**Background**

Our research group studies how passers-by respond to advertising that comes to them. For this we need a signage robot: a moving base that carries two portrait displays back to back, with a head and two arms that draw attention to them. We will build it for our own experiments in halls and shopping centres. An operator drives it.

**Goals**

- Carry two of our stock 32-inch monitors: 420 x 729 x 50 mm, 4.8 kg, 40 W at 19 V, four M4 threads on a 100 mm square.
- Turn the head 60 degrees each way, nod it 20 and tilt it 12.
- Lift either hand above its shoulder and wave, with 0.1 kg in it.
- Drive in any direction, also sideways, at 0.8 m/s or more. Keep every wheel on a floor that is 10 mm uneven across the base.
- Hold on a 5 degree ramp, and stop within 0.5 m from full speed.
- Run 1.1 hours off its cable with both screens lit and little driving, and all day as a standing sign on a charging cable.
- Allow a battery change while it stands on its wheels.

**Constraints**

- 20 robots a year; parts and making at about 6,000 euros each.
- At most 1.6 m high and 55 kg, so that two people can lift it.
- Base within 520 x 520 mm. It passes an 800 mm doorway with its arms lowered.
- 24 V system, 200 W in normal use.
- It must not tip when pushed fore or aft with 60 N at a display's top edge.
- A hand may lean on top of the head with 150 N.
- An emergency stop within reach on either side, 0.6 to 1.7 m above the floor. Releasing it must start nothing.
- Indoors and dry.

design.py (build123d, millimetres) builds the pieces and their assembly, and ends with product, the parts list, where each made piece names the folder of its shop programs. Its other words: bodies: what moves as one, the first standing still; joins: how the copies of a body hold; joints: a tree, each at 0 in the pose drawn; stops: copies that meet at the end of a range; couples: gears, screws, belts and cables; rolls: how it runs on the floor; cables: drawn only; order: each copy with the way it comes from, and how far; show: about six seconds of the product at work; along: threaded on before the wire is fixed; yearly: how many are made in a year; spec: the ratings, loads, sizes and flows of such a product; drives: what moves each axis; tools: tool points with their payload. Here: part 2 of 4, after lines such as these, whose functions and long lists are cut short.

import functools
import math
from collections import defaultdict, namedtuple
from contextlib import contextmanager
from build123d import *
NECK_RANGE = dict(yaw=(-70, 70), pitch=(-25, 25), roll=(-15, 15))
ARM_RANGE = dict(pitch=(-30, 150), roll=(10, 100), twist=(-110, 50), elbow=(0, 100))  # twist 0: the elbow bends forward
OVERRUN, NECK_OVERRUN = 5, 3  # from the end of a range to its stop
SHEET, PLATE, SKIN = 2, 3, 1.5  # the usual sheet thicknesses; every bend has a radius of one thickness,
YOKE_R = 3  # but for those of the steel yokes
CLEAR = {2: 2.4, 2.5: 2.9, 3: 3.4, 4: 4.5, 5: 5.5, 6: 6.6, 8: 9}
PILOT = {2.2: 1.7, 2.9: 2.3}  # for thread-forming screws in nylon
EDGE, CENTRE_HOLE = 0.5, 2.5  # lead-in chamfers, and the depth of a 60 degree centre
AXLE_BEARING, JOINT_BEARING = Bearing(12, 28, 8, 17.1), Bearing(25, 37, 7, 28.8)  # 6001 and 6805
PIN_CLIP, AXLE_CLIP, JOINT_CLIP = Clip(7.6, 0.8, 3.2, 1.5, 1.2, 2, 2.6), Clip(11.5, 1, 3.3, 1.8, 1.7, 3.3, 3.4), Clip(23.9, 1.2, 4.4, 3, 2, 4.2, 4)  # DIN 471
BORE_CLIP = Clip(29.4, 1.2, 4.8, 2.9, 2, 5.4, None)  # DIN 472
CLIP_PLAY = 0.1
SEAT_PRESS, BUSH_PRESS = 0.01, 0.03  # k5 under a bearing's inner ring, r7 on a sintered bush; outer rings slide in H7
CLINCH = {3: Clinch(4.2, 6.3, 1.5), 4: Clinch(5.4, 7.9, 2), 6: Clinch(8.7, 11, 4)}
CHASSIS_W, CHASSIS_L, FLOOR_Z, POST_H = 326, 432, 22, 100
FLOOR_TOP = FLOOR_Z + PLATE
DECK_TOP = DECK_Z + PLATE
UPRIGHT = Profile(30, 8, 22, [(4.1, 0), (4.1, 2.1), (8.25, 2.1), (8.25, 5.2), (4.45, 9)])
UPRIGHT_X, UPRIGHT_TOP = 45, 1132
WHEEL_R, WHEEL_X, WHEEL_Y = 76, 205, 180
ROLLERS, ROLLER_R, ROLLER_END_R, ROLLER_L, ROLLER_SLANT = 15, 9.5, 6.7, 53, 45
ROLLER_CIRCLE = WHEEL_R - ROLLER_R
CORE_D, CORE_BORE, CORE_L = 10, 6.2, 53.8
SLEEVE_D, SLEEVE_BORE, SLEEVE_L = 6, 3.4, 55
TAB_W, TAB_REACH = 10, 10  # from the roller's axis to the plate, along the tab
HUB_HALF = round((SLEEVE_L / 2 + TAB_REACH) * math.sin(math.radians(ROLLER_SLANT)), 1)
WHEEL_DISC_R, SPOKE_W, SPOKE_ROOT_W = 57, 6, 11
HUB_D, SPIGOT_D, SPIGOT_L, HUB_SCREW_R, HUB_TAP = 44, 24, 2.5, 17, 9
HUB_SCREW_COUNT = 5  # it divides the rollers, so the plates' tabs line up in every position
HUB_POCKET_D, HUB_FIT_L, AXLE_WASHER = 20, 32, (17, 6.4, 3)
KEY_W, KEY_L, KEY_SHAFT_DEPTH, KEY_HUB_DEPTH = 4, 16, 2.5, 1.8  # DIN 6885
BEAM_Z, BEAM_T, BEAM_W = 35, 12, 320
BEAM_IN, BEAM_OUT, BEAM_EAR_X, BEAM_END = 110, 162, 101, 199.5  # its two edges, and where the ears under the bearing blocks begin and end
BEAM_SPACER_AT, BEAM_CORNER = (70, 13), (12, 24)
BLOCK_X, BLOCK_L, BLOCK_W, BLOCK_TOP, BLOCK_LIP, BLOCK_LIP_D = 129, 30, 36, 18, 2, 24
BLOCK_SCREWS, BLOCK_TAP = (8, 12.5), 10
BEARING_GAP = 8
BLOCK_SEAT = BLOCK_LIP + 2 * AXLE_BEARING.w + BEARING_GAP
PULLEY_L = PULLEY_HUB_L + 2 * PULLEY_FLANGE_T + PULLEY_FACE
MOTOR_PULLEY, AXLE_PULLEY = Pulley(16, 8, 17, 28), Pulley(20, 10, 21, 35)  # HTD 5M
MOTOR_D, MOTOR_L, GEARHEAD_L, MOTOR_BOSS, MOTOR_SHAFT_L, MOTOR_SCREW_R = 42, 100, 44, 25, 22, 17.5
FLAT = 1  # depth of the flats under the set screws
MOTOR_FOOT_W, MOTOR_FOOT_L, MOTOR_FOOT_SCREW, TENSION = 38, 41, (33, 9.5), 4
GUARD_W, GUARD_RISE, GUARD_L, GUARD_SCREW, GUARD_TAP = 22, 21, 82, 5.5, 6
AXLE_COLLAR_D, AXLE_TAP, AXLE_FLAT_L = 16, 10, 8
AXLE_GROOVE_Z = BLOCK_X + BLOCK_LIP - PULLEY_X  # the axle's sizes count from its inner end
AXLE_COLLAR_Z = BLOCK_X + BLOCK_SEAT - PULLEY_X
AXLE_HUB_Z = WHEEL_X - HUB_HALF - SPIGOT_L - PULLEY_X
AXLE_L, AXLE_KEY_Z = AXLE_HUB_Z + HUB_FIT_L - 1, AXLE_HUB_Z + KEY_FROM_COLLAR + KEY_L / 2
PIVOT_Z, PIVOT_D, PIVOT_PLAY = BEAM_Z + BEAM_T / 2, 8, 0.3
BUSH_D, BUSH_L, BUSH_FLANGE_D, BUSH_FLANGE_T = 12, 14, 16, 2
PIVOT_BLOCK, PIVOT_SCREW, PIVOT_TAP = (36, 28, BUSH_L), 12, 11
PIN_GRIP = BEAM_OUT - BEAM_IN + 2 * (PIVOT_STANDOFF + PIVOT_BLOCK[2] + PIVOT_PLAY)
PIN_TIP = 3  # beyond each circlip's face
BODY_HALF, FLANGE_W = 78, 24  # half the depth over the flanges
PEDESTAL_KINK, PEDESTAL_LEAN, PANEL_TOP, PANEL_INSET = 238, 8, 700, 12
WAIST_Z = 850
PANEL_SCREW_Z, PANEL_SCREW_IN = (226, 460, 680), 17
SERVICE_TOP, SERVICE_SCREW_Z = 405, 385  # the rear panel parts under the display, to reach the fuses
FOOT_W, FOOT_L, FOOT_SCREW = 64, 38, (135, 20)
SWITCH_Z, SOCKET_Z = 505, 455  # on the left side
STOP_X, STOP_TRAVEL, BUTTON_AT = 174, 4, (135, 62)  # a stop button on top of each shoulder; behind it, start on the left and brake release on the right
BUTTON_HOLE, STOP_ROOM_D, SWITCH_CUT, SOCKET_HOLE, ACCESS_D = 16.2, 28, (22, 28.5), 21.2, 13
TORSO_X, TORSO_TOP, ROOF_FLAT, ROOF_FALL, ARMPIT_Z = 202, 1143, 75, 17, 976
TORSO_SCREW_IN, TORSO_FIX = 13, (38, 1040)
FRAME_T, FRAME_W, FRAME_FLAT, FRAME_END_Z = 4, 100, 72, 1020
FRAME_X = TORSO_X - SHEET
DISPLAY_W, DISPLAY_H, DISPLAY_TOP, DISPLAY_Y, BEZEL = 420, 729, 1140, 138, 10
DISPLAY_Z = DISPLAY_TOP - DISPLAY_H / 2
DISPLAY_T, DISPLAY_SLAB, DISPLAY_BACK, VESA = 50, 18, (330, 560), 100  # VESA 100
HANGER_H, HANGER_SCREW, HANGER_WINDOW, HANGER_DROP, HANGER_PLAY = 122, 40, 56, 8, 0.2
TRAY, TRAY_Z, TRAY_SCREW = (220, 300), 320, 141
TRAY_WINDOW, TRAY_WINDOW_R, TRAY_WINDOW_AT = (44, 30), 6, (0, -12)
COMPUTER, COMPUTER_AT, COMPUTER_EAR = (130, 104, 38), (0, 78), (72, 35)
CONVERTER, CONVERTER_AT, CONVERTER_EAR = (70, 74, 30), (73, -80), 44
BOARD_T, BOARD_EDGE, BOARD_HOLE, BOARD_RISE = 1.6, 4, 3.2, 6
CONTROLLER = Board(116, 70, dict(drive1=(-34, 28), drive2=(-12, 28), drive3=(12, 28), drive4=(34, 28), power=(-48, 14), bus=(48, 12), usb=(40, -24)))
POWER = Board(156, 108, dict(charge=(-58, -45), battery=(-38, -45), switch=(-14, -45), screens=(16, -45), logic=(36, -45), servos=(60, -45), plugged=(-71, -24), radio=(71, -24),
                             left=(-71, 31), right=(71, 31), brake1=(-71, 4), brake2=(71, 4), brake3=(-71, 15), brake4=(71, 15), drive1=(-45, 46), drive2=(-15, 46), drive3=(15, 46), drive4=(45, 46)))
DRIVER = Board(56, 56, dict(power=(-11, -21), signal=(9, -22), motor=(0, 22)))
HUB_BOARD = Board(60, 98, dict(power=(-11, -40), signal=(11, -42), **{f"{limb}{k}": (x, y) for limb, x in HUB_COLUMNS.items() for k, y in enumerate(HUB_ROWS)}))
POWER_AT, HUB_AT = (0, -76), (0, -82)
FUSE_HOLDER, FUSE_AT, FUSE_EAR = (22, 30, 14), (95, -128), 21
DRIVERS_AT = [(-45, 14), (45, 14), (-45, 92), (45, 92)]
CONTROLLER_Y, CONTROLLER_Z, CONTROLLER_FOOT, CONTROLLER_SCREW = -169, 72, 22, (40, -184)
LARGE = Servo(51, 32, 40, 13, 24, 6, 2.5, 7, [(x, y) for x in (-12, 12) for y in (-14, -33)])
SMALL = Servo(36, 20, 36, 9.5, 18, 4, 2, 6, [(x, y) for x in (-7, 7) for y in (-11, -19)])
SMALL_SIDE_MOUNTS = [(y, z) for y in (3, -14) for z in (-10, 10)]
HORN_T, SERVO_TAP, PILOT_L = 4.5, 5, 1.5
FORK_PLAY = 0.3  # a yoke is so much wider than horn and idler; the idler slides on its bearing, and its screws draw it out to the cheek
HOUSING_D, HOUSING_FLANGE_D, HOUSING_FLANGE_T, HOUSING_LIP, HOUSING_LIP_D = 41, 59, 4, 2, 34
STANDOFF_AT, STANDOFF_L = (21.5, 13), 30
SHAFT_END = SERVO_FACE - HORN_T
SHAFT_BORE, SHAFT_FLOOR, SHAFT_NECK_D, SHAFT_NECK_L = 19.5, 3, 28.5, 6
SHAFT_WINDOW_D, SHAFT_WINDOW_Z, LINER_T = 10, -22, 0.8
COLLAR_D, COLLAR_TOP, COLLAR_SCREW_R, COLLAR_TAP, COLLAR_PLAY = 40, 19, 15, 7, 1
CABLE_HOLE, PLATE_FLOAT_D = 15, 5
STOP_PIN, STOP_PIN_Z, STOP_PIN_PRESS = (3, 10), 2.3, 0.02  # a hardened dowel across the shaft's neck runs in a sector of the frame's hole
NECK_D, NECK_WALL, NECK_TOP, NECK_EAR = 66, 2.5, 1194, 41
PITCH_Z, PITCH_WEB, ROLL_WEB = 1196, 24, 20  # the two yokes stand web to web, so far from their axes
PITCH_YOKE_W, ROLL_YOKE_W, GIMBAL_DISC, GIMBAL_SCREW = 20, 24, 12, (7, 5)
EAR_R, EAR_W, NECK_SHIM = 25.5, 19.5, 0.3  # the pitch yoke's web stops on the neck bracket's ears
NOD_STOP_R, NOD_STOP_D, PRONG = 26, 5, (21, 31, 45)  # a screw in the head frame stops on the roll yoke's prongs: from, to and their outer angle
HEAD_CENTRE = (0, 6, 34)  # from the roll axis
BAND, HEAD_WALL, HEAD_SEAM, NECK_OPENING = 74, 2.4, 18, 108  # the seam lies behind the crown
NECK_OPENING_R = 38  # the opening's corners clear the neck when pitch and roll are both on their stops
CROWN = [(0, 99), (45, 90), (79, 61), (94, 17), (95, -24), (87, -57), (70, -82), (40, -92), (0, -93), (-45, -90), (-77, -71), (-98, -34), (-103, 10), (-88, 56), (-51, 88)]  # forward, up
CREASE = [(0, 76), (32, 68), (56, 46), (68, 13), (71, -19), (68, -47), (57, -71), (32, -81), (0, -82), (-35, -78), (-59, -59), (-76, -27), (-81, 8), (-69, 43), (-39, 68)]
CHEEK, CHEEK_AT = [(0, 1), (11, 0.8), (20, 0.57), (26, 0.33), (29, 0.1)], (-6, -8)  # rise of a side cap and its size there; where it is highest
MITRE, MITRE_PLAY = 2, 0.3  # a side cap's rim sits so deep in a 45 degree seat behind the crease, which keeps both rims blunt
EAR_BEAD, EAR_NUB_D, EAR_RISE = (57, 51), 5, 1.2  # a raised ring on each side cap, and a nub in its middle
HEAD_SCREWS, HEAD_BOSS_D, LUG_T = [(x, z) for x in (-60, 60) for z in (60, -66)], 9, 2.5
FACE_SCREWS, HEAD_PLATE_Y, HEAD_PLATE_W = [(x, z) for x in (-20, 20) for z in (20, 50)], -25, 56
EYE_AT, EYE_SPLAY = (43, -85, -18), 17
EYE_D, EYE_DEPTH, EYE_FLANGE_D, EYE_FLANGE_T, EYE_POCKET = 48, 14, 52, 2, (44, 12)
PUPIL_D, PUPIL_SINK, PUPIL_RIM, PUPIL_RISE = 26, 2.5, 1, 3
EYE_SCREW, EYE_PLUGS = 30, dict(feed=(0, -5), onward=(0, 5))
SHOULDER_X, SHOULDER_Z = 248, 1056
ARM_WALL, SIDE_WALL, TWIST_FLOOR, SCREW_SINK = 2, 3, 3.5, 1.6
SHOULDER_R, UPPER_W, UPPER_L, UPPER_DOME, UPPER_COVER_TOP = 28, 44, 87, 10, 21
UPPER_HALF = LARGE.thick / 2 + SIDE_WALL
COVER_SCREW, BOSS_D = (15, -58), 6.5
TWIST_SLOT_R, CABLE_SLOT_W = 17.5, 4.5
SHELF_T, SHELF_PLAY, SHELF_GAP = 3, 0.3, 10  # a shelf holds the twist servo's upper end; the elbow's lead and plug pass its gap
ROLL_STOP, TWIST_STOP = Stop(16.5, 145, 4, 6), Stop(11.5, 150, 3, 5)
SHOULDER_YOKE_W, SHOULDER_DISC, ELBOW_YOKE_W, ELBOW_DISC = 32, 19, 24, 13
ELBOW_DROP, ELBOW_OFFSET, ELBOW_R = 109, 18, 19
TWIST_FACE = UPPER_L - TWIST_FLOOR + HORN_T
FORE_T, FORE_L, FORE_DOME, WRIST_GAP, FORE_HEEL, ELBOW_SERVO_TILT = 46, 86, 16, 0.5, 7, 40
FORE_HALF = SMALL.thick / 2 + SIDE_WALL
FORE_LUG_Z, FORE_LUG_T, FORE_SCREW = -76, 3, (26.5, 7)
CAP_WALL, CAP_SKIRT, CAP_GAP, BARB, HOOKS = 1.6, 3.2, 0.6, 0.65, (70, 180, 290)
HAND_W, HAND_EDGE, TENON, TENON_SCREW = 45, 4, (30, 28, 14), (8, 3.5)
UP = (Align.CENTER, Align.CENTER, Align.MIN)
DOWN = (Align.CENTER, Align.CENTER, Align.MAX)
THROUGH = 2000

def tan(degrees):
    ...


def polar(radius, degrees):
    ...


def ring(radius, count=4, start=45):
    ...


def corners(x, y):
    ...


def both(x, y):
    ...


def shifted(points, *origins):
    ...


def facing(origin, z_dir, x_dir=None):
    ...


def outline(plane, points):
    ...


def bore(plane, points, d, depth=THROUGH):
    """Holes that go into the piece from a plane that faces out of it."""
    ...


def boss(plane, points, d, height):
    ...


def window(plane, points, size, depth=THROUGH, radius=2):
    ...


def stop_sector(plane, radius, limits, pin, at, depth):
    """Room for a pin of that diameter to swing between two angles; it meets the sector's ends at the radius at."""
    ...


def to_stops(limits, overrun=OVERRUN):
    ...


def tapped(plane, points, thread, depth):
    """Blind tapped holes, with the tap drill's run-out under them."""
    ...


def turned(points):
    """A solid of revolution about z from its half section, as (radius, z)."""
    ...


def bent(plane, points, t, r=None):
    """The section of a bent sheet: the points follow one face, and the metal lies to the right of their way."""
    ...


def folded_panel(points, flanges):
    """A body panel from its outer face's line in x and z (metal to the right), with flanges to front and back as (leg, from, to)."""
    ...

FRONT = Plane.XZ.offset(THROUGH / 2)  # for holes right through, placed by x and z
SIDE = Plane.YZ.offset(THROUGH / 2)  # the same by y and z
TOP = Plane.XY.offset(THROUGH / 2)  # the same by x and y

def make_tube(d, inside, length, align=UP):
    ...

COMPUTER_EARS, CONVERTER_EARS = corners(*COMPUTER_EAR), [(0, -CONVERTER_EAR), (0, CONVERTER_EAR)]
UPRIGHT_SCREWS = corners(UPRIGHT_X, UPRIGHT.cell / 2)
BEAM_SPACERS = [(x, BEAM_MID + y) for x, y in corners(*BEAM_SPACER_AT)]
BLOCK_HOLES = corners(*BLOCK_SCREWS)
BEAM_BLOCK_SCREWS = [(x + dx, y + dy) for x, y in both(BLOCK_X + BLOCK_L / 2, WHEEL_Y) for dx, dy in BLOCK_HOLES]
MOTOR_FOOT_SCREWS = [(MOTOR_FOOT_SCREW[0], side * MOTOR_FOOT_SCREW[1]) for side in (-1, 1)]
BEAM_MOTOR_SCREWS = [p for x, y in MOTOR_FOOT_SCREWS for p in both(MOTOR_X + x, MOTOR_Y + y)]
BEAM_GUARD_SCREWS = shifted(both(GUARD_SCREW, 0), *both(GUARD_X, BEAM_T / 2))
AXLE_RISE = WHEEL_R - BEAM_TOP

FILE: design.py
def make_axle_beam():
    """A thick plate that carries two wheel drives. Its underside lies on z = 0; x and y are those of the rear one."""
    half = [(BEAM_W / 2 - BEAM_CORNER[0], BEAM_IN), (BEAM_W / 2, BEAM_IN + BEAM_CORNER[1]), (BEAM_W / 2, BEAM_END), (BEAM_EAR_X, BEAM_END), (BEAM_EAR_X, BEAM_OUT)]
    with BuildPart() as beam:
        with BuildSketch() as plan:
            add(outline(Plane.XY, half + [(-x, y) for x, y in half[::-1]]))
            fillet([v for v in plan.vertices() if abs(v.Y - BEAM_OUT) < 0.01], 8)
            fillet([v for v in plan.vertices() if not BEAM_IN + 1 < v.Y < BEAM_END - 1], 3)
        extrude(amount=BEAM_T, dir=(0, 0, 1))
        bore(FRONT, [(0, BEAM_T / 2)], PIVOT_D)
        bore(TOP, BEAM_BLOCK_SCREWS, CLEAR[5])
        bore(TOP, BEAM_SPACERS + BEAM_MOTOR_SCREWS, 5)
        tapped(Plane((0, BEAM_END, 0), x_dir=(-1, 0, 0), z_dir=(0, 1, 0)), BEAM_GUARD_SCREWS, 3, GUARD_TAP)
    return beam.part


def make_belt_guard():
    """Keeps fingers off the belt behind the open end of the chassis. Its leg lies on the beam's edge at y = 0, with its screws on z = 0."""
    top = WHEEL_R + GUARD_RISE - PIVOT_Z
    with BuildPart() as guard:
        extrude(bent(Plane.YZ, [(-GUARD_L, top), (SKIN, top), (SKIN, 1 - BEAM_T / 2)], SKIN), amount=GUARD_W / 2, both=True)
        bore(FRONT, both(GUARD_SCREW, 0), CLEAR[3])
    return guard.part


BLOCK_FOOT = Plane((0, -AXLE_RISE, BLOCK_L / 2), x_dir=(0, 0, 1), z_dir=(0, -1, 0))


def make_bearing_block():
    """The bore runs along z from the lip at z = 0; the foot faces -y."""
    with BuildPart() as block:
        with BuildSketch():
            with Locations((0, (BLOCK_TOP - AXLE_RISE) / 2)):
                RectangleRounded(BLOCK_W, BLOCK_TOP + AXLE_RISE, 2)
        extrude(amount=BLOCK_L)
        mouth = Plane.XY.offset(BLOCK_L)
        bore(mouth, [(0, 0)], BLOCK_LIP_D)
        bore(mouth, [(0, 0)], AXLE_BEARING.d, BLOCK_L - BLOCK_LIP)
        chamfer(block.faces().sort_by(Axis.Z)[-1].inner_wires()[0].edges(), EDGE)
        bore(Plane.XY.offset(BLOCK_SEAT + BORE_CLIP.t + CLIP_PLAY), [(0, 0)], BORE_CLIP.groove, BORE_CLIP.t + CLIP_PLAY)
        tapped(BLOCK_FOOT, BLOCK_HOLES, 5, BLOCK_TAP)
    return block.part


def make_bearing_spacer():
    return make_tube(AXLE_BEARING.d - 0.1, BLOCK_LIP_D, BEARING_GAP)


def axle_profile():
    pulley, seat, collar = (AXLE_PULLEY.bore - 0.02) / 2, (AXLE_BEARING.bore + SEAT_PRESS) / 2, AXLE_COLLAR_D / 2
    hub = (AXLE_BEARING.bore - 0.02) / 2
    return [(pulley - EDGE, 0), (pulley, EDGE), (pulley, PULLEY_L), (seat - EDGE, PULLEY_L), (seat, PULLEY_L + EDGE), (seat, AXLE_COLLAR_Z), (collar, AXLE_COLLAR_Z),
            (collar, AXLE_HUB_Z), (hub, AXLE_HUB_Z), (hub, AXLE_L - EDGE), (hub - EDGE, AXLE_L)]


def centre_hole(z):
    return [(0, z + CENTRE_HOLE), (CENTRE_HOLE * tan(30), z)]


def clip_groove(clip, top):
    """A circlip's groove in a shaft along z, from the bearing's face at top downward."""
    with Locations((0, 0, top)):
        add(make_tube(2 * clip.groove, clip.groove, clip.t + CLIP_PLAY, DOWN), mode=Mode.SUBTRACT)


def make_axle():
    with BuildPart() as axle:
        turned([*centre_hole(0), *axle_profile(), (0, AXLE_L)])
        clip_groove(AXLE_CLIP, AXLE_GROOVE_Z)
        tapped(Plane.XY.offset(AXLE_L), [(0, 0)], 6, AXLE_TAP)
        with BuildSketch(Plane.YZ.offset(AXLE_BEARING.bore / 2 - KEY_SHAFT_DEPTH)):
            with Locations((0, AXLE_KEY_Z)):
                SlotOverall(KEY_L, KEY_W, rotation=90)
        extrude(amount=KEY_W, mode=Mode.SUBTRACT)
        with Locations((AXLE_PULLEY.bore / 2 - FLAT, 0, 0)):
            Box(FLAT, AXLE_PULLEY.bore, AXLE_FLAT_L, align=(Align.MIN, Align.CENTER, Align.MIN), mode=Mode.SUBTRACT)
    return axle.part


def make_motor_bracket():
    """The motor's face lies on x = 0 and the foot on z = 0."""
    with BuildPart() as bracket:
        extrude(bent(Plane.XZ, [(MOTOR_FOOT_L, 0), (0, 0), (0, AXLE_RISE + MOTOR_FOOT_W / 2)], PLATE), amount=MOTOR_FOOT_W / 2, both=True)
        fillet(bracket.edges().filter_by(Axis.X).group_by(Axis.Z)[-1], 6)
        bore(SIDE, [(0, AXLE_RISE)], MOTOR_BOSS + 0.4)
        bore(SIDE, [(y, AXLE_RISE + z) for y, z in ring(MOTOR_SCREW_R)], CLEAR[4])
        with BuildSketch():  # slots, to tension the belt
            with Locations(*MOTOR_FOOT_SCREWS):
                SlotCenterToCenter(TENSION, CLEAR[5], rotation=90)
        extrude(amount=PLATE, mode=Mode.SUBTRACT)
    return bracket.part


PIVOT_RISE = PIVOT_Z - FLOOR_TOP
PIVOT_FOOT = Plane((0, -PIVOT_RISE, PIVOT_BLOCK[2] / 2), x_dir=(1, 0, 0), z_dir=(0, -1, 0))


def make_pivot_block():
    with BuildPart() as block:
        with BuildSketch():
            with Locations((0, PIVOT_BLOCK[1] / 2 - PIVOT_RISE)):
                RectangleRounded(*PIVOT_BLOCK[:2], 2)
        extrude(amount=PIVOT_BLOCK[2])
        bore(TOP, [(0, 0)], BUSH_D)
        chamfer(block.faces().sort_by(Axis.Z)[-1].inner_wires()[0].edges(), EDGE)
        tapped(PIVOT_FOOT, both(PIVOT_SCREW, 0), 5, PIVOT_TAP)
    return block.part


PIN_R, PIN_END = (PIVOT_D - 0.02) / 2, PIN_GRIP / 2 + PIN_TIP  # h9 bright bar


def make_pivot_pin():
    with BuildPart() as pin:
        Cylinder(PIN_R, 2 * PIN_END)
        chamfer(pin.edges().filter_by(GeomType.CIRCLE), EDGE)
        for top in (-PIN_GRIP / 2, PIN_GRIP / 2 + PIN_CLIP.t + CLIP_PLAY):
            clip_groove(PIN_CLIP, top)
    return pin.part


# ================================================================ mecanum wheels
HUB_END, HUB_SCREWS = HUB_HALF + SPIGOT_L, ring(HUB_SCREW_R, HUB_SCREW_COUNT, 0)


def hub_profiles():
    """Outside and bore, each from the inner end to the outer."""
    spigot, r, fit, pocket, floor = SPIGOT_D / 2, HUB_D / 2, AXLE_BEARING.bore / 2, HUB_POCKET_D / 2, HUB_FIT_L - HUB_END
    half = [(r, HUB_HALF), (spigot, HUB_HALF), (spigot, HUB_END - EDGE), (spigot - EDGE, HUB_END)]
    return [(x, -z) for x, z in half[::-1]] + half, [(fit + EDGE, -HUB_END), (fit, EDGE - HUB_END), (fit, floor), (pocket, floor), (pocket, HUB_END)]


def make_hub():
    outside, inside = hub_profiles()
    with BuildPart() as hub:
        turned(outside + inside[::-1])
        with Locations((0, 0, -HUB_END)):
            Box(AXLE_BEARING.bore / 2 + KEY_HUB_DEPTH, KEY_W, HUB_FIT_L, align=(Align.MIN, Align.CENTER, Align.MIN), mode=Mode.SUBTRACT)
        for way in (1, -1):
            tapped(Plane((0, 0, way * HUB_HALF), x_dir=(1, 0, 0), z_dir=(0, 0, way)), HUB_SCREWS, 4, HUB_TAP)
    return hub.part


def roller_place(hand, k):
    """The middle of roller k in its wheel, with z along the roller."""
    return Rot(0, 0, 360 * k / ROLLERS) * Pos(ROLLER_CIRCLE, 0, 0) * Rot(-hand * ROLLER_SLANT, 0, 0)


def make_wheel_plate(hand):
    """In the wheel's frame. Each spoke has a tab bent down on one side, square to its roller."""
    seat = Vector(*polar(SLEEVE_L / 2, ROLLER_SLANT))  # where the roller's axis meets the tab, as y and z
    down = Vector(*polar(1, -ROLLER_SLANT))
    knee = seat - down * ((HUB_HALF - seat.Y) / -down.Y)
    heel, tip = knee.X - SPOKE_W, ROLLER_CIRCLE + TAB_W / 2
    with BuildPart() as spoke:
        extrude(bent(Plane.YZ.offset(ROLLER_CIRCLE), [seat, knee, (heel, HUB_HALF)], SHEET), amount=TAB_W / 2, both=True)
        root = [(WHEEL_DISC_R - 4, knee.X - SPOKE_ROOT_W), (tip, heel), (tip, knee.X - 2), (WHEEL_DISC_R - 4, knee.X - 2)]
        extrude(outline(Plane.XY.offset(HUB_HALF), root), amount=SHEET, dir=(0, 0, 1))
        tab = Plane(roller_place(1, 0)).offset(SLEEVE_L / 2)
        boss(tab, [(0, 0)], TAB_W, SHEET)
        bore(tab.offset(SHEET), [(0, 0)], CLEAR[3], SHEET)
    with BuildPart() as plate:
        boss(Plane.XY.offset(HUB_HALF), [(0, 0)], 2 * WHEEL_DISC_R, SHEET)
        with PolarLocations(0, ROLLERS):
            add(spoke.part)
        bore(TOP, [(0, 0)], SPIGOT_D + 0.3)
        bore(TOP, HUB_SCREWS, CLEAR[4])
        if hand < 0:
            mirror(about=Plane.XZ, mode=Mode.REPLACE)
    return plate.part


def make_wheel_plate_right():
    return make_wheel_plate(1)


def make_wheel_plate_left():
    return make_wheel_plate(-1)


def make_roller_tread():
    end = ROLLER_L / 2
    with BuildPart() as tread:
        with BuildSketch(Plane.XZ):
            with BuildLine():
                ThreePointArc((ROLLER_END_R, -end), (ROLLER_R, 0), (ROLLER_END_R, end))
                Polyline((ROLLER_END_R, end), (CORE_D / 2, end), (CORE_D / 2, -end), (ROLLER_END_R, -end))
            make_face()
        revolve(axis=Axis.Z)
    return tread.part


def make_roller_core():
    return make_tube(CORE_D, CORE_BORE, CORE_L, Align.CENTER)


def make_roller_sleeve():
    return make_tube(SLEEVE_D, SLEEVE_BORE, SLEEVE_L, Align.CENTER)


# ================================================================ pedestal and torso, drawn in place on the +x side
def pedestal_x(z):
    return CHASSIS_W / 2 - max(z - PEDESTAL_KINK, 0) * tan(PEDESTAL_LEAN)


def on_pedestal(z):
    """A place on the leaning side's outer face, z outward and y upward."""
    return facing((pedestal_x(z), 0, z), (1, 0, tan(PEDESTAL_LEAN)), (0, 1, 0))


def roof_z(x):
    return TORSO_TOP - max(x - ROOF_FLAT, 0) * tan(ROOF_FALL)


def on_roof(side, x, y=0):
    """A place on one of the roof's slopes, z outward."""
    return facing((side * x, y, roof_z(x)), (side * tan(ROOF_FALL), 0, 1), (0, 1, 0))


SIDES = {"left": 1, "right": -1}
NECK_MODULE = Pos(0, 0, UPRIGHT_TOP)
SHOULDER_MODULES = {arm: facing((side * (FRAME_X - FRAME_T), 0, SHOULDER_Z), (side, 0, 0), (0, side, 0)) for arm, side in SIDES.items()}
STOP_PIN_R = SHAFT_BORE / 2 + STOP_PIN[1]
PANEL_SCREWS = [(pedestal_x(z) - PANEL_SCREW_IN, z) for z in PANEL_SCREW_Z]
SERVICE_SCREWS = [PANEL_SCREWS[0], (pedestal_x(SERVICE_SCREW_Z) - PANEL_SCREW_IN, SERVICE_SCREW_Z)]
HANGER_SCREWS = [(y, DISPLAY_Z + z) for y, z in corners(UPRIGHT.cell / 2, HANGER_SCREW)]
WAIST_X = TORSO_X - (ARMPIT_Z - WAIST_Z) + SHEET
EAVES_Z = roof_z(TORSO_X)
ROOF_SCREWS = [(x, roof_z(x) - TORSO_SCREW_IN - 2) for x in (ROOF_FLAT + 20, TORSO_X - 45)]
TORSO_SCREWS = [(TORSO_X - TORSO_SCREW_IN - 2, SHOULDER_Z), (WAIST_X + 25, WAIST_Z + 48)]
TORSO_FIXES = both(*TORSO_FIX)


def make_pedestal_side(controls):
    kink, top = (pedestal_x(PEDESTAL_KINK), PEDESTAL_KINK), (pedestal_x(WAIST_Z - 1), WAIST_Z - 1)
    lean, foot = math.dist(top, kink), DECK_TOP + 3 * SHEET
    lip = (UPRIGHT_X + UPRIGHT.cell / 2 + 1, top[1])  # bears on the upright when the side is pushed
    with BuildPart() as side:
        folded_panel([lip, top, kink, (kink[0], foot)], [(1, WAIST_Z - PANEL_TOP, lean - 3), (2, 3, PEDESTAL_KINK - foot)])
        extrude(bent(Plane.XZ, [(kink[0], foot), (kink[0], DECK_TOP), (kink[0] - FOOT_L, DECK_TOP)], SHEET), amount=FOOT_W / 2, both=True)
        bore(Plane.XY.offset(foot), [(FOOT_SCREW[0], y) for y in (-FOOT_SCREW[1], FOOT_SCREW[1])], CLEAR[4])
        bore(FRONT, PANEL_SCREWS + SERVICE_SCREWS[1:], CLINCH[3].hole)
        for y, z in HANGER_SCREWS:  # a driver reaches the display hangers' screws here
            bore(Plane(on_pedestal(z)), [(y, 0)], ACCESS_D, SHEET)
        if controls:
            window(Plane(on_pedestal(SWITCH_Z)), [(0, 0)], SWITCH_CUT, SHEET, 0.2)
            bore(Plane(on_pedestal(SOCKET_Z)), [(0, 0)], SOCKET_HOLE, SHEET)
    return side.part


def make_pedestal_side_left():
    return make_pedestal_side(True)


def make_pedestal_side_right():
    return make_pedestal_side(False)


def make_panel(half, screws):
    """A flat front or back panel from its right half; its x and y are the robot's x and z."""
    with BuildPart() as panel:
        with BuildSketch() as flat:
            add(outline(Plane.XY, half + [(-x, z) for x, z in half[::-1]]))
            fillet(flat.vertices(), 2)
        extrude(amount=SKIN, dir=(0, 0, 1))
        bore(TOP, [p for screw in screws for p in both(*screw)], CLEAR[3])
    return panel.part


def pedestal_edge(*heights):
    return [(pedestal_x(z) - PANEL_INSET, z) for z in heights]


def make_front_panel():
    return make_panel(pedestal_edge(DECK_TOP + 0.5, PEDESTAL_KINK, PANEL_TOP), PANEL_SCREWS)


def make_rear_panel():
    return make_panel(pedestal_edge(SERVICE_TOP + 1, PANEL_TOP), PANEL_SCREWS[1:])


def make_service_panel():
    return make_panel(pedestal_edge(DECK_TOP + 0.5, PEDESTAL_KINK, SERVICE_TOP), SERVICE_SCREWS)


def make_torso_panel():
    return make_panel([(WAIST_X, WAIST_Z + SHEET), (TORSO_X, ARMPIT_Z), (TORSO_X, EAVES_Z), (ROOF_FLAT, TORSO_TOP)], ROOF_SCREWS + TORSO_SCREWS)


def make_torso_side():
    top, armpit, waist = (TORSO_X, EAVES_Z - SHEET - 0.5), (TORSO_X, ARMPIT_Z), (WAIST_X, WAIST_Z + SHEET)
    with BuildPart() as side:
        folded_panel([top, armpit, waist], [(0, 2, top[1] - ARMPIT_Z - 11), (1, 11, math.dist(armpit, waist) - 2)])
        bore(SIDE, [(0, SHOULDER_Z)], COLLAR_D + 2 * COLLAR_PLAY)
        bore(SIDE, TORSO_FIXES, CLEAR[4])
        bore(FRONT, TORSO_SCREWS, CLINCH[3].hole)
    return side.part


def make_torso_roof():
    line = [(-TORSO_X, EAVES_Z), (-ROOF_FLAT, TORSO_TOP), (ROOF_FLAT, TORSO_TOP), (TORSO_X, EAVES_Z)]
    slope, clear = math.dist(*line[:2]), FLANGE_W + 3
    with BuildPart() as roof:
        folded_panel(line, [(0, clear, slope - 4), (2, 4, slope - clear)])
        bore(Plane.XY.offset(TORSO_TOP), [(0, 0)], NECK_D + 1.4)
        for side in SIDES.values():
            for place in (on_roof(side, STOP_X), on_roof(side, *BUTTON_AT)):
                bore(Plane(place), [(0, 0)], BUTTON_HOLE, SHEET)
        bore(FRONT, [p for screw in ROOF_SCREWS for p in both(*screw)], CLINCH[3].hole)
    return roof.part


def make_shoulder_frame():
    top = UPRIGHT_TOP + FRAME_T
    half = [(FRAME_FLAT, top), (FRAME_X, top - (FRAME_X - FRAME_FLAT) * tan(ROOF_FALL)), (FRAME_X, FRAME_END_Z)]
    with BuildPart() as frame:
        extrude(bent(Plane.XZ, [(-x, z) for x, z in half[::-1]] + half, FRAME_T), amount=FRAME_W / 2, both=True)
        upper, ends = Plane.XY.offset(top), Plane.YZ.offset(FRAME_X).shift_origin((FRAME_X, 0, SHOULDER_Z))
        for face in (upper, ends):  # the rim of each hole keeps the bearings in their housing
            bore(face, [(0, 0)], HOUSING_LIP_D)
            bore(face, corners(*STANDOFF_AT), 4)
        swings = [(NECK_MODULE, to_stops(NECK_RANGE["yaw"]))]
        for arm, side in SIDES.items():
            swings.append((SHOULDER_MODULES[arm], [-side * pitch for pitch in to_stops(ARM_RANGE["pitch"])]))
            bore(Plane(on_roof(side, STOP_X)), [(0, 0)], STOP_ROOM_D, 4 * FRAME_T)
        for face, limits in swings:
            stop_sector(Plane(face).offset(FRAME_T), STOP_PIN_R + 0.6, [90 + angle for angle in limits], STOP_PIN[0], HOUSING_LIP_D / 2, FRAME_T)
        bore(upper, UPRIGHT_SCREWS, CLEAR[8])
        bore(upper, [(0, -NECK_EAR), (0, NECK_EAR)], 3)
        bore(SIDE, TORSO_FIXES, 4)
    return frame.part


HANGER_DEPTH = DISPLAY_Y - DISPLAY_T


def make_display_hanger():
    """Its web carries the display on z = 0. Its legs reach back along the uprights, whose round corners lead them on, and hook over four screws that stand ready there."""
    half, end, seat, slot = UPRIGHT_X + UPRIGHT.cell / 2 + HANGER_PLAY + SHEET, 2 - HANGER_DEPTH, UPRIGHT.cell / 2 - HANGER_DEPTH, CLEAR[6] / 2
    way_in = [(slot, seat), (slot, end + 2), (slot + 2, end), (-slot - 2, end), (-slot, end + 2), (-slot, seat)]
    with BuildPart() as hanger:
        extrude(bent(Plane.XZ, [(-half, end), (-half, 0), (half, 0), (half, end)], SHEET), amount=HANGER_H / 2, both=True)
        bore(TOP, corners(VESA / 2, VESA / 2), CLEAR[4])
        bore(TOP, [(0, 0)], HANGER_WINDOW)
        for y, z in both(HANGER_SCREW, seat):
            with BuildSketch(Plane.YZ):
                with Locations((y - HANGER_DROP / 2, z)):
                    SlotCenterToCenter(HANGER_DROP, 2 * slot)
                add(outline(Plane.XY, shifted(way_in, (y - HANGER_DROP, 0))))
            extrude(amount=half, both=True, mode=Mode.SUBTRACT)
    return hanger.part


# ================================================================ trays and boards
TRAY_SCREWS, FUSE_SCREWS = corners(UPRIGHT_X, TRAY_SCREW), both(FUSE_AT[0], FUSE_AT[1] + FUSE_EAR)


def board_holes(board):
    return corners(board.w / 2 - BOARD_EDGE, board.h / 2 - BOARD_EDGE)


def blank_tray():
    with BuildSketch() as flat:
        RectangleRounded(*TRAY, 5)
    extrude(flat.sketch, amount=SHEET)
    bore(TOP, TRAY_SCREWS, CLEAR[6])


def make_computer_tray():
    with BuildPart() as tray:
        blank_tray()
        window(TOP, [TRAY_WINDOW_AT], TRAY_WINDOW, radius=TRAY_WINDOW_R)
        window(TOP, [COMPUTER_AT], (TRAY_WINDOW[0], COMPUTER[1] - 20), radius=6)  # air behind the computer
        bore(TOP, shifted(COMPUTER_EARS, COMPUTER_AT) + shifted(CONVERTER_EARS, *both(*CONVERTER_AT)), CLINCH[4].hole)
        bore(TOP, shifted(board_holes(HUB_BOARD), HUB_AT), CLINCH[3].hole)
    return tray.part


def make_driver_tray():
    with BuildPart() as tray:
        blank_tray()
        bore(TOP, shifted(board_holes(POWER), POWER_AT) + shifted(board_holes(DRIVER), *DRIVERS_AT), CLINCH[3].hole)
        bore(TOP, FUSE_SCREWS, CLINCH[4].hole)
    return tray.part


def make_controller_bracket():
    """Drawn in place, on the floor plate behind the open front."""
    back = CONTROLLER_Y + SHEET
    with BuildPart() as bracket:
        line = [(back, CONTROLLER_Z + CONTROLLER.h / 2 + 2), (back, FLOOR_TOP), (back - CONTROLLER_FOOT - SHEET, FLOOR_TOP)]
        extrude(bent(Plane.YZ, line, SHEET), amount=CONTROLLER.w / 2 + 2, both=True)
        bore(FRONT, shifted(board_holes(CONTROLLER), (0, CONTROLLER_Z)), CLINCH[3].hole)
        bore(TOP, both(*CONTROLLER_SCREW), CLEAR[3])
    return bracket.part


def make_board(board):
    with BuildPart() as bare:
        with BuildSketch():
            RectangleRounded(board.w, board.h, 2)
        extrude(amount=BOARD_T)
        bore(TOP, board_holes(board), BOARD_HOLE)
    return bare.part


def make_controller_board():
    return make_board(CONTROLLER)


def make_power_board():
    return make_board(POWER)


def make_driver_board():
    return make_board(DRIVER)


def make_servo_hub_board():
    return make_board(HUB_BOARD)


EYE_SCREWS = [(0, -EYE_SCREW), (0, EYE_SCREW)]


def make_eye_board():
    with BuildPart() as bare:
        with BuildSketch() as flat:
            Circle(EYE_FLANGE_D / 2)
            SlotCenterToCenter(2 * EYE_SCREW, 9, rotation=90)
            fillet([v for v in flat.vertices() if 1 < abs(v.Y) < EYE_SCREW - 1], 1.5)
        extrude(amount=BOARD_T)
        bore(TOP, EYE_SCREWS, CLEAR[2])
    return bare.part


# ================================================================ bearing module of neck yaw and shoulder pitch; z = 0 is the frame's inner face
BEARINGS_L = 2 * JOINT_BEARING.w


def housing_profiles():
    """Outside and bore, each from the flange's face inward."""
    flange, r, seat, lip, end = HOUSING_FLANGE_D / 2, HOUSING_D / 2, JOINT_BEARING.d / 2, HOUSING_LIP_D / 2, -BEARINGS_L - HOUSING_LIP
    return [(flange, 0), (flange, -HOUSING_FLANGE_T), (r, -HOUSING_FLANGE_T), (r, end)], [(seat + EDGE, 0), (seat, -EDGE), (seat, -BEARINGS_L), (lip, -BEARINGS_L), (lip, end)]


def make_joint_housing():
    outside, inside = housing_profiles()
    with BuildPart() as housing:
        turned(outside + inside[::-1])
        bore(TOP, corners(*STANDOFF_AT), CLEAR[4])
    return housing.part


def shaft_profiles():
    """Outside and bore, each from the horn's end to the collar. The spigot centres the horn."""
    seat, neck, collar, hollow = (JOINT_BEARING.bore + SEAT_PRESS) / 2, SHAFT_NECK_D / 2, COLLAR_D / 2, SHAFT_BORE / 2
    spigot, tip = (LARGE.pilot - 0.02) / 2, -SHAFT_END - PILOT_L
    outside = [(spigot - 0.3, tip), (spigot, tip + 0.3), (spigot, -SHAFT_END),
               (seat - EDGE, -SHAFT_END), (seat, EDGE - SHAFT_END), (seat, 0), (neck, 0), (neck, SHAFT_NECK_L), (collar, SHAFT_NECK_L), (collar, COLLAR_TOP)]
    return outside, [(hollow, SHAFT_FLOOR - SHAFT_END), (hollow, COLLAR_TOP - EDGE), (hollow + EDGE, COLLAR_TOP)]


def make_joint_shaft():
    outside, inside = shaft_profiles()
    with BuildPart() as shaft:
        turned([(0, outside[0][1]), *outside, *inside[::-1], (0, SHAFT_FLOOR - SHAFT_END)])
        clip_groove(JOINT_CLIP, -BEARINGS_L)
        bore(Plane.XY, ring(LARGE.circle), CLEAR[LARGE.thread])
        tapped(Plane.XY.offset(COLLAR_TOP), ring(COLLAR_SCREW_R), 3, COLLAR_TAP)
        bore(Plane.XZ.offset(COLLAR_D), [(0, SHAFT_WINDOW_Z)], SHAFT_WINDOW_D, COLLAR_D)  # the bus leads enter here
        bore(behind(COLLAR_D), [(0, STOP_PIN_Z)], STOP_PIN[0] - STOP_PIN_PRESS, COLLAR_D)
    return shaft.part


def make_servo_plate():
    with BuildPart() as plate:
        with BuildSketch():
            with Locations((0, LARGE.nose - LARGE.length / 2 + 3)):
                RectangleRounded(2 * STANDOFF_AT[0] + 12, LARGE.length + 8, 4)
        extrude(amount=SHEET)
        bore(TOP, [(0, 0)], LARGE.horn + 2)
        bore(TOP, corners(*STANDOFF_AT), PLATE_FLOAT_D)  # it floats here until the shaft has centred the servo
        bore(TOP, LARGE.mounts, CLEAR[LARGE.thread])
    return plate.part


# ================================================================ yokes; the web's outer face lies on z = 0 and the hinge runs along x below it
def yoke(servo, width, hinge, disc, arm=None):
    """The horn lies at +x. A pin through a cheek's middle hole finds the pilot bore, and lines the cheek up for its screws."""
    half, (y, z) = servo.thick / 2 + HORN_T + SHEET, hinge
    arm = arm or [(-width / 2, z), (width / 2, z)]
    end = min(z - disc, *(v for u, v in arm)) - 1
    extrude(bent(Plane.XZ, [(-half - FORK_PLAY, end), (-half - FORK_PLAY, 0), (half, 0), (half, end)], SHEET, YOKE_R), amount=width / 2 + abs(y) + disc, both=True)
    with BuildSketch(Plane.YZ) as side:
        add(outline(Plane.XY, [(width / 2, 0), (-width / 2, 0), *arm]))
        with Locations(hinge):
            Circle(disc)
    extrude(side.sketch, amount=half + 1, both=True, mode=Mode.INTERSECT)
    bore(SIDE, shifted(ring(servo.circle), hinge), CLEAR[servo.thread])
    bore(SIDE, [hinge], servo.pilot + 0.1)

SHOULDER_REACH = SHOULDER_X - (FRAME_X - FRAME_T) - COLLAR_TOP
ELBOW_HINGE = (-ELBOW_OFFSET, TWIST_FACE - ELBOW_DROP)
GIMBAL_SCREWS = corners(*GIMBAL_SCREW)
ROLL_STOP_AT, TWIST_STOP_AT = polar(*ROLL_STOP[:2]), polar(*TWIST_STOP[:2])
SHOULDER_CHEEK = LARGE.thick / 2 + HORN_T + SHEET


def make_shoulder_yoke():
    with BuildPart() as bracket:
        yoke(LARGE, SHOULDER_YOKE_W, (0, -SHOULDER_REACH), SHOULDER_DISC)
        bore(Plane.XY, ring(COLLAR_SCREW_R), CLEAR[3], SHEET)
        bore(Plane.XY, [(0, 0)], CABLE_HOLE, SHEET)
        bore(Plane.YZ.offset(SHOULDER_CHEEK), both(ROLL_STOP_AT[1], -ROLL_STOP_AT[0] - SHOULDER_REACH), ROLL_STOP.d, SHEET)  # one for each arm
    return bracket.part


def make_elbow_yoke():
    half, (y, z) = ELBOW_YOKE_W / 2, ELBOW_HINGE
    with BuildPart() as bracket:
        yoke(SMALL, ELBOW_YOKE_W, ELBOW_HINGE, ELBOW_DISC, [(-half, -7), (y, z), (y + 8, z - 4), (half, -8)])
        bore(Plane.XY, ring(SMALL.circle), CLEAR[SMALL.thread], SHEET)
        bore(Plane.XY, both(*TWIST_STOP_AT), TWIST_STOP.d, SHEET)  # one for each arm
    return bracket.part


def make_pitch_yoke():
    with BuildPart() as bracket:
        yoke(LARGE, PITCH_YOKE_W, (0, -PITCH_WEB), GIMBAL_DISC)
        bore(Plane.XY, GIMBAL_SCREWS, 3, SHEET)
    return bracket.part


def make_roll_yoke():
    root, tip, outer = PRONG
    inner = NECK_RANGE["roll"][1] + NECK_OVERRUN + math.degrees(math.asin(NOD_STOP_D / 2 / NOD_STOP_R))
    prong = shifted([(ROLL_YOKE_W / 2, 0), polar(tip, outer - 90), polar(tip, inner - 90), polar(root, inner - 90)], (0, -ROLL_WEB))
    with BuildPart() as bracket:
        yoke(SMALL, ROLL_YOKE_W, (0, -ROLL_WEB), GIMBAL_DISC, [(-y, z) for y, z in prong] + prong[::-1])
        bore(Plane.XY, [(y, x) for x, y in GIMBAL_SCREWS], CLEAR[3], SHEET)
    return bracket.part


# ================================================================ neck and head
NECK_RISE = PITCH_Z - UPRIGHT_TOP - COLLAR_TOP


def make_neck_bracket():
    """Two stand on the yaw shaft's collar, set a shim wider than the pitch servo, and hold it by both faces."""
    half, wide, top = LARGE.thick / 2 + SHEET, LARGE.width / 2 + 1, NECK_RISE + EAR_R
    meets = NECK_RANGE["pitch"][1] + NECK_OVERRUN + math.degrees(math.atan2(PITCH_YOKE_W / 2, PITCH_WEB - SHEET))
    ear = [(wide, 0), *shifted([(wide, -10), (EAR_W, -2), polar(EAR_R, 90 - meets)], (0, NECK_RISE))]
    with BuildPart() as bracket:
        extrude(bent(Plane.XZ, [(half, top), (half, 0), (1, 0)], SHEET, YOKE_R), amount=EAR_R, both=True)
        extrude(outline(Plane.YZ, [*ear, (0, NECK_RISE), *[(-y, z) for y, z in ear[::-1]]]), amount=half + 1, both=True, mode=Mode.INTERSECT)
        window(SIDE, [(0, top)], (LARGE.horn + 2, 2 * EAR_R + LARGE.horn + 2), radius=LARGE.horn / 2)  # horn and idler come down between the ears
        bore(SIDE, shifted(LARGE.mounts, (0, NECK_RISE)), CLEAR[LARGE.thread])
        with BuildSketch():
            with Locations(*ring(COLLAR_SCREW_R)):
                SlotCenterToCenter(2 * NECK_SHIM, CLEAR[3])
        extrude(amount=SHEET, mode=Mode.SUBTRACT)
        bore(TOP, [(0, 0)], CABLE_HOLE + 4)
    return bracket.part


def make_neck_shim():
    """In the servo's frame; it is slid in once the servo stands between the cheeks."""
    rows = sorted({y for x, y in LARGE.mounts})
    with BuildPart() as shim:
        with BuildSketch():
            with Locations((0, sum(rows) / 2)):
                RectangleRounded(LARGE.width, rows[1] - rows[0] + 8, 2)
            Circle(LARGE.horn / 2 + 1, mode=Mode.SUBTRACT)
        extrude(amount=NECK_SHIM)
        bore(TOP, LARGE.mounts, CLEAR[LARGE.thread])
    return shim.part


NECK_EARS = [(0, -NECK_EAR), (0, NECK_EAR)]


def make_neck_sleeve():
    with BuildPart() as sleeve:
        with BuildSketch():
            Circle(NECK_D / 2 + 2)
            SlotCenterToCenter(2 * NECK_EAR, 12, rotation=90)
        extrude(amount=PLATE)
        Cylinder(NECK_D / 2, NECK_TOP - UPRIGHT_TOP - FRAME_T, align=UP)
        chamfer(sleeve.edges().group_by(Axis.Z)[-1], 1)
        bore(TOP, [(0, 0)], NECK_D - 2 * NECK_WALL)
        bore(TOP, NECK_EARS, CLEAR[3])
    return sleeve.part


HEAD_FOOT_Z = SMALL.width / 2 - HEAD_CENTRE[2]
ROLL_SERVO_SCREWS = [(-y, z - HEAD_CENTRE[1]) for y, z in SMALL_SIDE_MOUNTS]
HEAD_PLATE_BACK, NOD_STOP_AT = HEAD_PLATE_Y + PLATE, (0, NOD_STOP_R - HEAD_CENTRE[2])


def make_head_frame():
    """In the head's frame, as are the shells: the origin is the head's centre."""
    top = max(z for x, z in FACE_SCREWS) + 8
    with BuildPart() as frame:
        extrude(bent(Plane.YZ, [(12, HEAD_FOOT_Z), (HEAD_PLATE_Y, HEAD_FOOT_Z), (HEAD_PLATE_Y, top)], PLATE), amount=HEAD_PLATE_W / 2, both=True)
        bore(TOP, ROLL_SERVO_SCREWS, CLEAR[SMALL.thread])
        bore(FRONT, FACE_SCREWS, CLEAR[3])
        bore(FRONT, [NOD_STOP_AT], NOD_STOP_D)
    return frame.part


def head_section(x, points, inset=0):
    """A side outline of the head at x, drawn in by inset."""
    with BuildSketch(Plane.YZ.offset(x)) as section:
        with BuildLine():
            Spline([(-f * (1 - inset / math.hypot(f, u)), u * (1 - inset / math.hypot(f, u))) for f, u in points], periodic=True)
        make_face()
    return section.sketch


@functools.cache
def head_band(inset=0, past=0):
    """The middle of the head, from crease to crease."""
    reach = 1 + past / BAND
    with BuildPart() as band:
        loft([head_section(BAND * t, [(a + (c - a) * t * t, b + (d - b) * t * t) for (a, b), (c, d) in zip(CROWN, CREASE)], inset * (1 + 0.2 * t * t))
              for t in (-reach, -0.5, 0, 0.5, reach)])
    return band.part


def mitre(side, start, end, play=0):
    """The cone in which a side cap meets the band, between two depths behind the crease."""
    with BuildPart() as cone:
        loft([head_section(side * (BAND - depth), CREASE, depth - play) for depth in (start, end)], ruled=True)
    return cone.part


def head_wall(*inside):
    """The band as a shell with a seat for each side cap; the solids inside are left standing where they lie within it."""
    with BuildPart() as room:
        add(head_band(HEAD_WALL, 1))
        add(list(inside), mode=Mode.SUBTRACT)
    add(head_band())
    add(room.part, mode=Mode.SUBTRACT)
    add([mitre(side, -MITRE, 2 * MITRE, MITRE_PLAY) for side in (-1, 1)], mode=Mode.SUBTRACT)
    window(Plane.XY.offset(-60), [(0, -HEAD_CENTRE[1])], (NECK_OPENING, NECK_OPENING), radius=NECK_OPENING_R)


def eye_place(side):
    x, y, z = EYE_AT
    return facing((side * x, y, z), (side * tan(EYE_SPLAY), -1, 0), (1, side * tan(EYE_SPLAY), 0))


def across_head(y):
    """A plane placed by x and z that faces forward."""
    return Plane.XZ.offset(-y)


def behind(y):
    """A plane that faces backward; the screw patterns on it are symmetric in x."""
    return Plane((0, y, 0), x_dir=(-1, 0, 0), z_dir=(0, 1, 0))


EYE_BACK = EYE_DEPTH + EYE_FLANGE_T


def make_face_shell():
    with BuildPart() as inside:
        boss(across_head(HEAD_SEAM - LUG_T), HEAD_SCREWS, HEAD_BOSS_D, 120)
        boss(across_head(HEAD_PLATE_Y), FACE_SCREWS, HEAD_BOSS_D, 120)
        for side in (-1, 1):
            eye = Plane(eye_place(side))
            boss(eye.offset(-EYE_DEPTH), [(0, 0)], EYE_FLANGE_D + 2, 30)
            boss(eye.offset(-EYE_BACK), EYE_SCREWS, 7, 30)
    with BuildPart() as face:
        head_wall(*inside.solids())
        split(bisect_by=across_head(HEAD_SEAM), keep=Keep.TOP)
        bore(behind(HEAD_SEAM - LUG_T), HEAD_SCREWS, PILOT[2.9], 12)
        bore(behind(HEAD_PLATE_Y), FACE_SCREWS, PILOT[2.9], 12)
        for side in (-1, 1):
            eye = Plane(eye_place(side))
            bore(eye.offset(20), [(0, 0)], EYE_D + 0.5, 20 + EYE_BACK)
            bore(eye.offset(-EYE_DEPTH + 5.5 - EYE_FLANGE_T), EYE_SCREWS, PILOT[2.2], 5.5)
    return face.part


def make_rear_shell():
    with BuildPart() as inside:
        boss(behind(HEAD_SEAM), HEAD_SCREWS, HEAD_BOSS_D + 1, 120)
    with BuildPart() as rear:
        head_wall(*inside.solids())
        split(bisect_by=across_head(HEAD_SEAM + 0.2), keep=Keep.BOTTOM)
        boss(behind(HEAD_SEAM), HEAD_SCREWS, HEAD_BOSS_D - 1, 1)
        bore(FRONT, HEAD_SCREWS, CLEAR[3])
        bore(behind(HEAD_SEAM + PLATE + 120), HEAD_SCREWS, 6.5, 120)
    return rear.part


def cheek(inset):
    f0, u0 = CHEEK_AT
    with BuildPart() as dome:
        loft([head_section(BAND + rise - inset * rise / CHEEK[-1][0], [(f0 + (f - f0) * k, u0 + (u - u0) * k) for f, u in CREASE], 1.4 * inset * k) for rise, k in CHEEK])
    return dome.part


def make_side_cap(side):
    """Closes the head at a crease; its two lugs are clamped between face and rear shell."""
    screws = [p for p in HEAD_SCREWS if p[0] > 0]
    with BuildPart() as room:
        add(cheek(HEAD_WALL))
        extrude(room.faces().sort_by(Axis.X)[0], amount=2 * MITRE)
        with BuildSketch(across_head(HEAD_SEAM)):
            with Locations(*[(BAND, z) for x, z in screws]):
                Rectangle(60, HEAD_BOSS_D)
        extrude(amount=LUG_T, mode=Mode.SUBTRACT)
    crease, middle = Plane.YZ.offset(BAND + 2 * EAR_RISE), [(-CHEEK_AT[0], CHEEK_AT[1])]
    with BuildPart() as ear:
        boss(crease, middle, EAR_BEAD[0], BAND)
        bore(SIDE, middle, EAR_BEAD[1])
        boss(crease, middle, EAR_NUB_D, BAND)
        with Locations((EAR_RISE, 0, 0)):
            add(cheek(0), mode=Mode.INTERSECT)
    with BuildPart() as cap:
        add([cheek(0), mitre(1, 0, MITRE), *ear.solids()])
        add(room.part, mode=Mode.SUBTRACT)
        with BuildSketch(across_head(HEAD_SEAM)):
            for x, z in screws:
                SlotCenterPoint(((x + BAND) / 2, z), (x, z), HEAD_BOSS_D)
        extrude(amount=LUG_T)
        bore(FRONT, screws, CLEAR[3])
        if side < 0:
            mirror(about=Plane.YZ, mode=Mode.REPLACE)
    return cap.part


def make_side_cap_left():
    return make_side_cap(1)


def make_side_cap_right():
    return make_side_cap(-1)


def eye_ring_profiles():
    """Outside from the back to the front, the LEDs' pocket and the pupil's seat."""
    r, flange, pocket, pupil = EYE_D / 2, EYE_FLANGE_D / 2, EYE_POCKET[0] / 2, PUPIL_D / 2
    outside = [(flange, -EYE_BACK), (flange, -EYE_DEPTH), (r, -EYE_DEPTH), (r, -1), (r - 1, 0)]
    return outside, [(pocket, EYE_POCKET[1] - EYE_BACK), (pocket, -EYE_BACK)], [(pupil, 0), (pupil, -PUPIL_SINK)]


def make_eye_ring():
    outside, pocket, seat = eye_ring_profiles()
    with BuildPart() as diffuser:
        turned([(0, pocket[0][1]), *pocket, *outside, *seat, (0, -PUPIL_SINK)])
    return diffuser.part


PUPIL_R = (PUPIL_D - 0.1) / 2
PUPIL_CROWN = (PUPIL_R ** 2 + (PUPIL_RISE - PUPIL_RIM) ** 2) / (2 * (PUPIL_RISE - PUPIL_RIM))


def make_pupil():
    with BuildPart() as pupil:
        with BuildSketch(Plane.XZ):
            with BuildLine():
                Polyline((0, PUPIL_RISE), (0, -PUPIL_SINK), (PUPIL_R, -PUPIL_SINK), (PUPIL_R, PUPIL_RIM))
                RadiusArc((0, PUPIL_RISE), (PUPIL_R, PUPIL_RIM), PUPIL_CROWN)
            make_face()
        revolve(axis=Axis.Z)
    return pupil.part


# ================================================================ arms; a link hangs along -z from its hinge at the origin
COVER_SCREWS = both(*COVER_SCREW)
TWIST_SERVO_Z = TWIST_FLOOR + SMALL.thick / 2 - UPPER_L


def servo_seat(wall, servo, thick=SIDE_WALL):
    """Holes in a wall for a servo's horn and its sunk screws."""
    bore(wall, [(0, 0)], servo.horn + 1, thick)
    bore(wall, servo.mounts, CLEAR[servo.thread], thick)
    bore(wall, servo.mounts, 2 * servo.thread + 0.5, SCREW_SINK)


def make_upper_arm(side):
    """A barrel round the roll servo and a box round the twist servo, open to the front."""
    barrel = SHOULDER_R - 0.5
    with BuildPart() as arm:
        for wall, end, depth, mode in ((0, 0, 2 * UPPER_HALF, Mode.ADD), (ARM_WALL, TWIST_FLOOR, 2 * UPPER_HALF - SIDE_WALL, Mode.SUBTRACT)):
            with BuildSketch(Plane.XZ.offset(UPPER_HALF)):
                Circle(barrel - wall)
                Rectangle(UPPER_W - 2 * wall, UPPER_L - end, align=(Align.CENTER, Align.MAX))
            extrude(amount=-depth, mode=mode)
        with BuildSketch(Plane.XY.offset(TWIST_SERVO_Z + SMALL.thick / 2)):  # the twist servo slides into this shelf, so that a push on the hand cannot tilt it
            Rectangle(UPPER_W - 2 * ARM_WALL, 2 * UPPER_HALF)
            with Locations((0, SMALL.nose + SHELF_PLAY)):
                RectangleRounded(SMALL.width + 2 * SHELF_PLAY, 2 * UPPER_HALF, 2, align=(Align.CENTER, Align.MAX), mode=Mode.SUBTRACT)
            Rectangle(SHELF_GAP, 2 * UPPER_HALF, mode=Mode.SUBTRACT)
        extrude(amount=-SHELF_T)
        servo_seat(behind(UPPER_HALF), LARGE)
        bore(FRONT, COVER_SCREWS, CLEAR[3])
        servo_seat(Plane((0, 0, -UPPER_L), x_dir=(-1, 0, 0), z_dir=(0, 0, -1)), SMALL, TWIST_FLOOR)
        with BuildSketch(Plane.XY.offset(-UPPER_L)):  # the elbow's lead follows the twist in this slot
            SlotArc(CenterArc((0, 0), TWIST_SLOT_R, 5, 115), CABLE_SLOT_W)
        extrude(amount=TWIST_FLOOR, mode=Mode.SUBTRACT)
        for wall, depth, stop, limits in ((across_head(UPPER_HALF - SIDE_WALL), SIDE_WALL, ROLL_STOP, [-roll for roll in to_stops(ARM_RANGE["roll"])]),
                                          (Plane.XY.offset(TWIST_FLOOR - UPPER_L), TWIST_FLOOR, TWIST_STOP, to_stops(ARM_RANGE["twist"]))):
            stop_sector(wall, stop.r + stop.d / 2 + 0.5, [stop.angle + angle for angle in limits], stop.d, stop.r, depth)
        low, high = ARM_RANGE["roll"]
        with BuildSketch(Plane.XZ):  # and the leads from the shoulder follow the roll in this one
            Polygon((0, 0), *[polar(2 * barrel, 180 - roll) for roll in (high + 6, (high + low) / 2, low - 6)], align=None)
        extrude(amount=CABLE_SLOT_W / 2 + 1, both=True, mode=Mode.SUBTRACT)
        if side < 0:
            mirror(about=Plane.YZ, mode=Mode.REPLACE)
    return arm.part


def make_upper_arm_left():
    return make_upper_arm(1)


def make_upper_arm_right():
    return make_upper_arm(-1)


def upper_dome(wall):
    top = SHOULDER_R + CAP_GAP + wall if wall else UPPER_COVER_TOP
    with BuildPart() as dome:
        with BuildSketch(Plane.XY.offset(-top)):
            with Locations((0, UPPER_HALF)):
                Ellipse(UPPER_W / 2 - wall, UPPER_DOME - wall)
        extrude(amount=top + wall - UPPER_L)
        if wall:  # pads for the screws
            window(FRONT, both(COVER_SCREW[0] + BOSS_D / 2, COVER_SCREW[1]), (2 * BOSS_D + 2, BOSS_D + 2), radius=4)
        else:
            bore(FRONT, [(0, 0)], 2 * (SHOULDER_R + CAP_GAP))
            split(bisect_by=behind(UPPER_HALF), keep=Keep.TOP)
    return dome.part


def make_upper_cover_rear():
    with BuildPart() as cover:
        add(upper_dome(0))
        add(upper_dome(ARM_WALL), mode=Mode.SUBTRACT)
        bore(FRONT, COVER_SCREWS, CLEAR[3])
        bore(behind(UPPER_HALF + UPPER_DOME), COVER_SCREWS, 6, UPPER_DOME - ARM_WALL)
    return cover.part


def make_upper_cover_front():
    """Drawn on the same side as the rear one; its bosses reach through the arm to the side wall."""
    with BuildPart() as cover:
        add(upper_dome(0))
        add(upper_dome(ARM_WALL), mode=Mode.SUBTRACT)
        boss(across_head(UPPER_HALF), COVER_SCREWS, BOSS_D, 2 * UPPER_HALF - SIDE_WALL)
        bore(across_head(SIDE_WALL - UPPER_HALF), COVER_SCREWS, PILOT[2.9], 11)
    return cover.part


FORE_BACK, FORE_FRONT = ELBOW_OFFSET + FORE_T / 2, ELBOW_OFFSET - FORE_T / 2
FORE_SCREWS = [(FORE_SCREW[0], ELBOW_OFFSET + way * FORE_SCREW[1]) for way in (-1, 1)]
TENON_SCREWS = [(ELBOW_OFFSET + way * TENON_SCREW[0], TENON_SCREW[1] - FORE_L) for way in (-1, 1)]
ELBOW_SERVO = Rot(ELBOW_SERVO_TILT, 0, 0) * facing((0, 0, 0), (1, 0, 0), (0, 1, 0))
FORE_CABLE_Y = ELBOW_OFFSET + TWIST_SLOT_R


def forearm_outline(wall, length):
    """Seen along the elbow's axis."""
    return [(FORE_FRONT + wall, -1 - wall), (ELBOW_OFFSET, -1 - wall), (FORE_BACK - wall, -FORE_HEEL - wall), (FORE_BACK - wall, -length), (FORE_FRONT + wall, -length)]


def make_forearm():
    """A barrel and a box round the elbow servo, open to -x."""
    with BuildPart() as arm:
        for wall, depth, mode in ((0, 2 * FORE_HALF, Mode.ADD), (ARM_WALL, 2 * FORE_HALF - SIDE_WALL, Mode.SUBTRACT)):
            with BuildSketch(Plane.YZ.offset(-FORE_HALF)) as side:
                Circle(ELBOW_R - 0.5 - wall)
                add(outline(Plane.XY, forearm_outline(wall, FORE_L - wall)))
                fillet([v for v in side.vertices() if abs(v.X - FORE_FRONT - wall) < 0.01 and -FORE_L / 2 < v.Y < 0], 10 + wall)
            extrude(amount=depth, dir=(1, 0, 0), mode=mode)
        servo_seat(Plane(ELBOW_SERVO).offset(FORE_HALF), SMALL)
        with BuildSketch(Plane.XY.offset(FORE_LUG_Z)):  # a lug on each side, which carries a cover, and a bar across the open side
            with Locations((0, ELBOW_OFFSET)):
                RectangleRounded(2 * FORE_SCREW[0] + 8, 2 * FORE_SCREW[1] + 8, 4)
                Rectangle(2 * FORE_HALF - 4, FORE_T - 1, mode=Mode.SUBTRACT)
            with Locations((1.5 - FORE_HALF, ELBOW_OFFSET)):
                Rectangle(SIDE_WALL, FORE_T - 1)
        extrude(amount=-FORE_LUG_T)
        bore(TOP, FORE_SCREWS + [(-x, y) for x, y in FORE_SCREWS], CLEAR[3])
        window(Plane.XY.offset(ARM_WALL - FORE_L), [(FORE_HALF - SIDE_WALL - TENON[0] / 2 - 0.25, ELBOW_OFFSET)], (TENON[0] + 0.5, TENON[1] + 0.5), radius=1)
        bore(SIDE, TENON_SCREWS, CLEAR[3], THROUGH / 2)
        window(Plane.XY, [(0, FORE_CABLE_Y - 2)], (12, 10), FORE_HEEL + 2 * ARM_WALL, 4)
    return arm.part
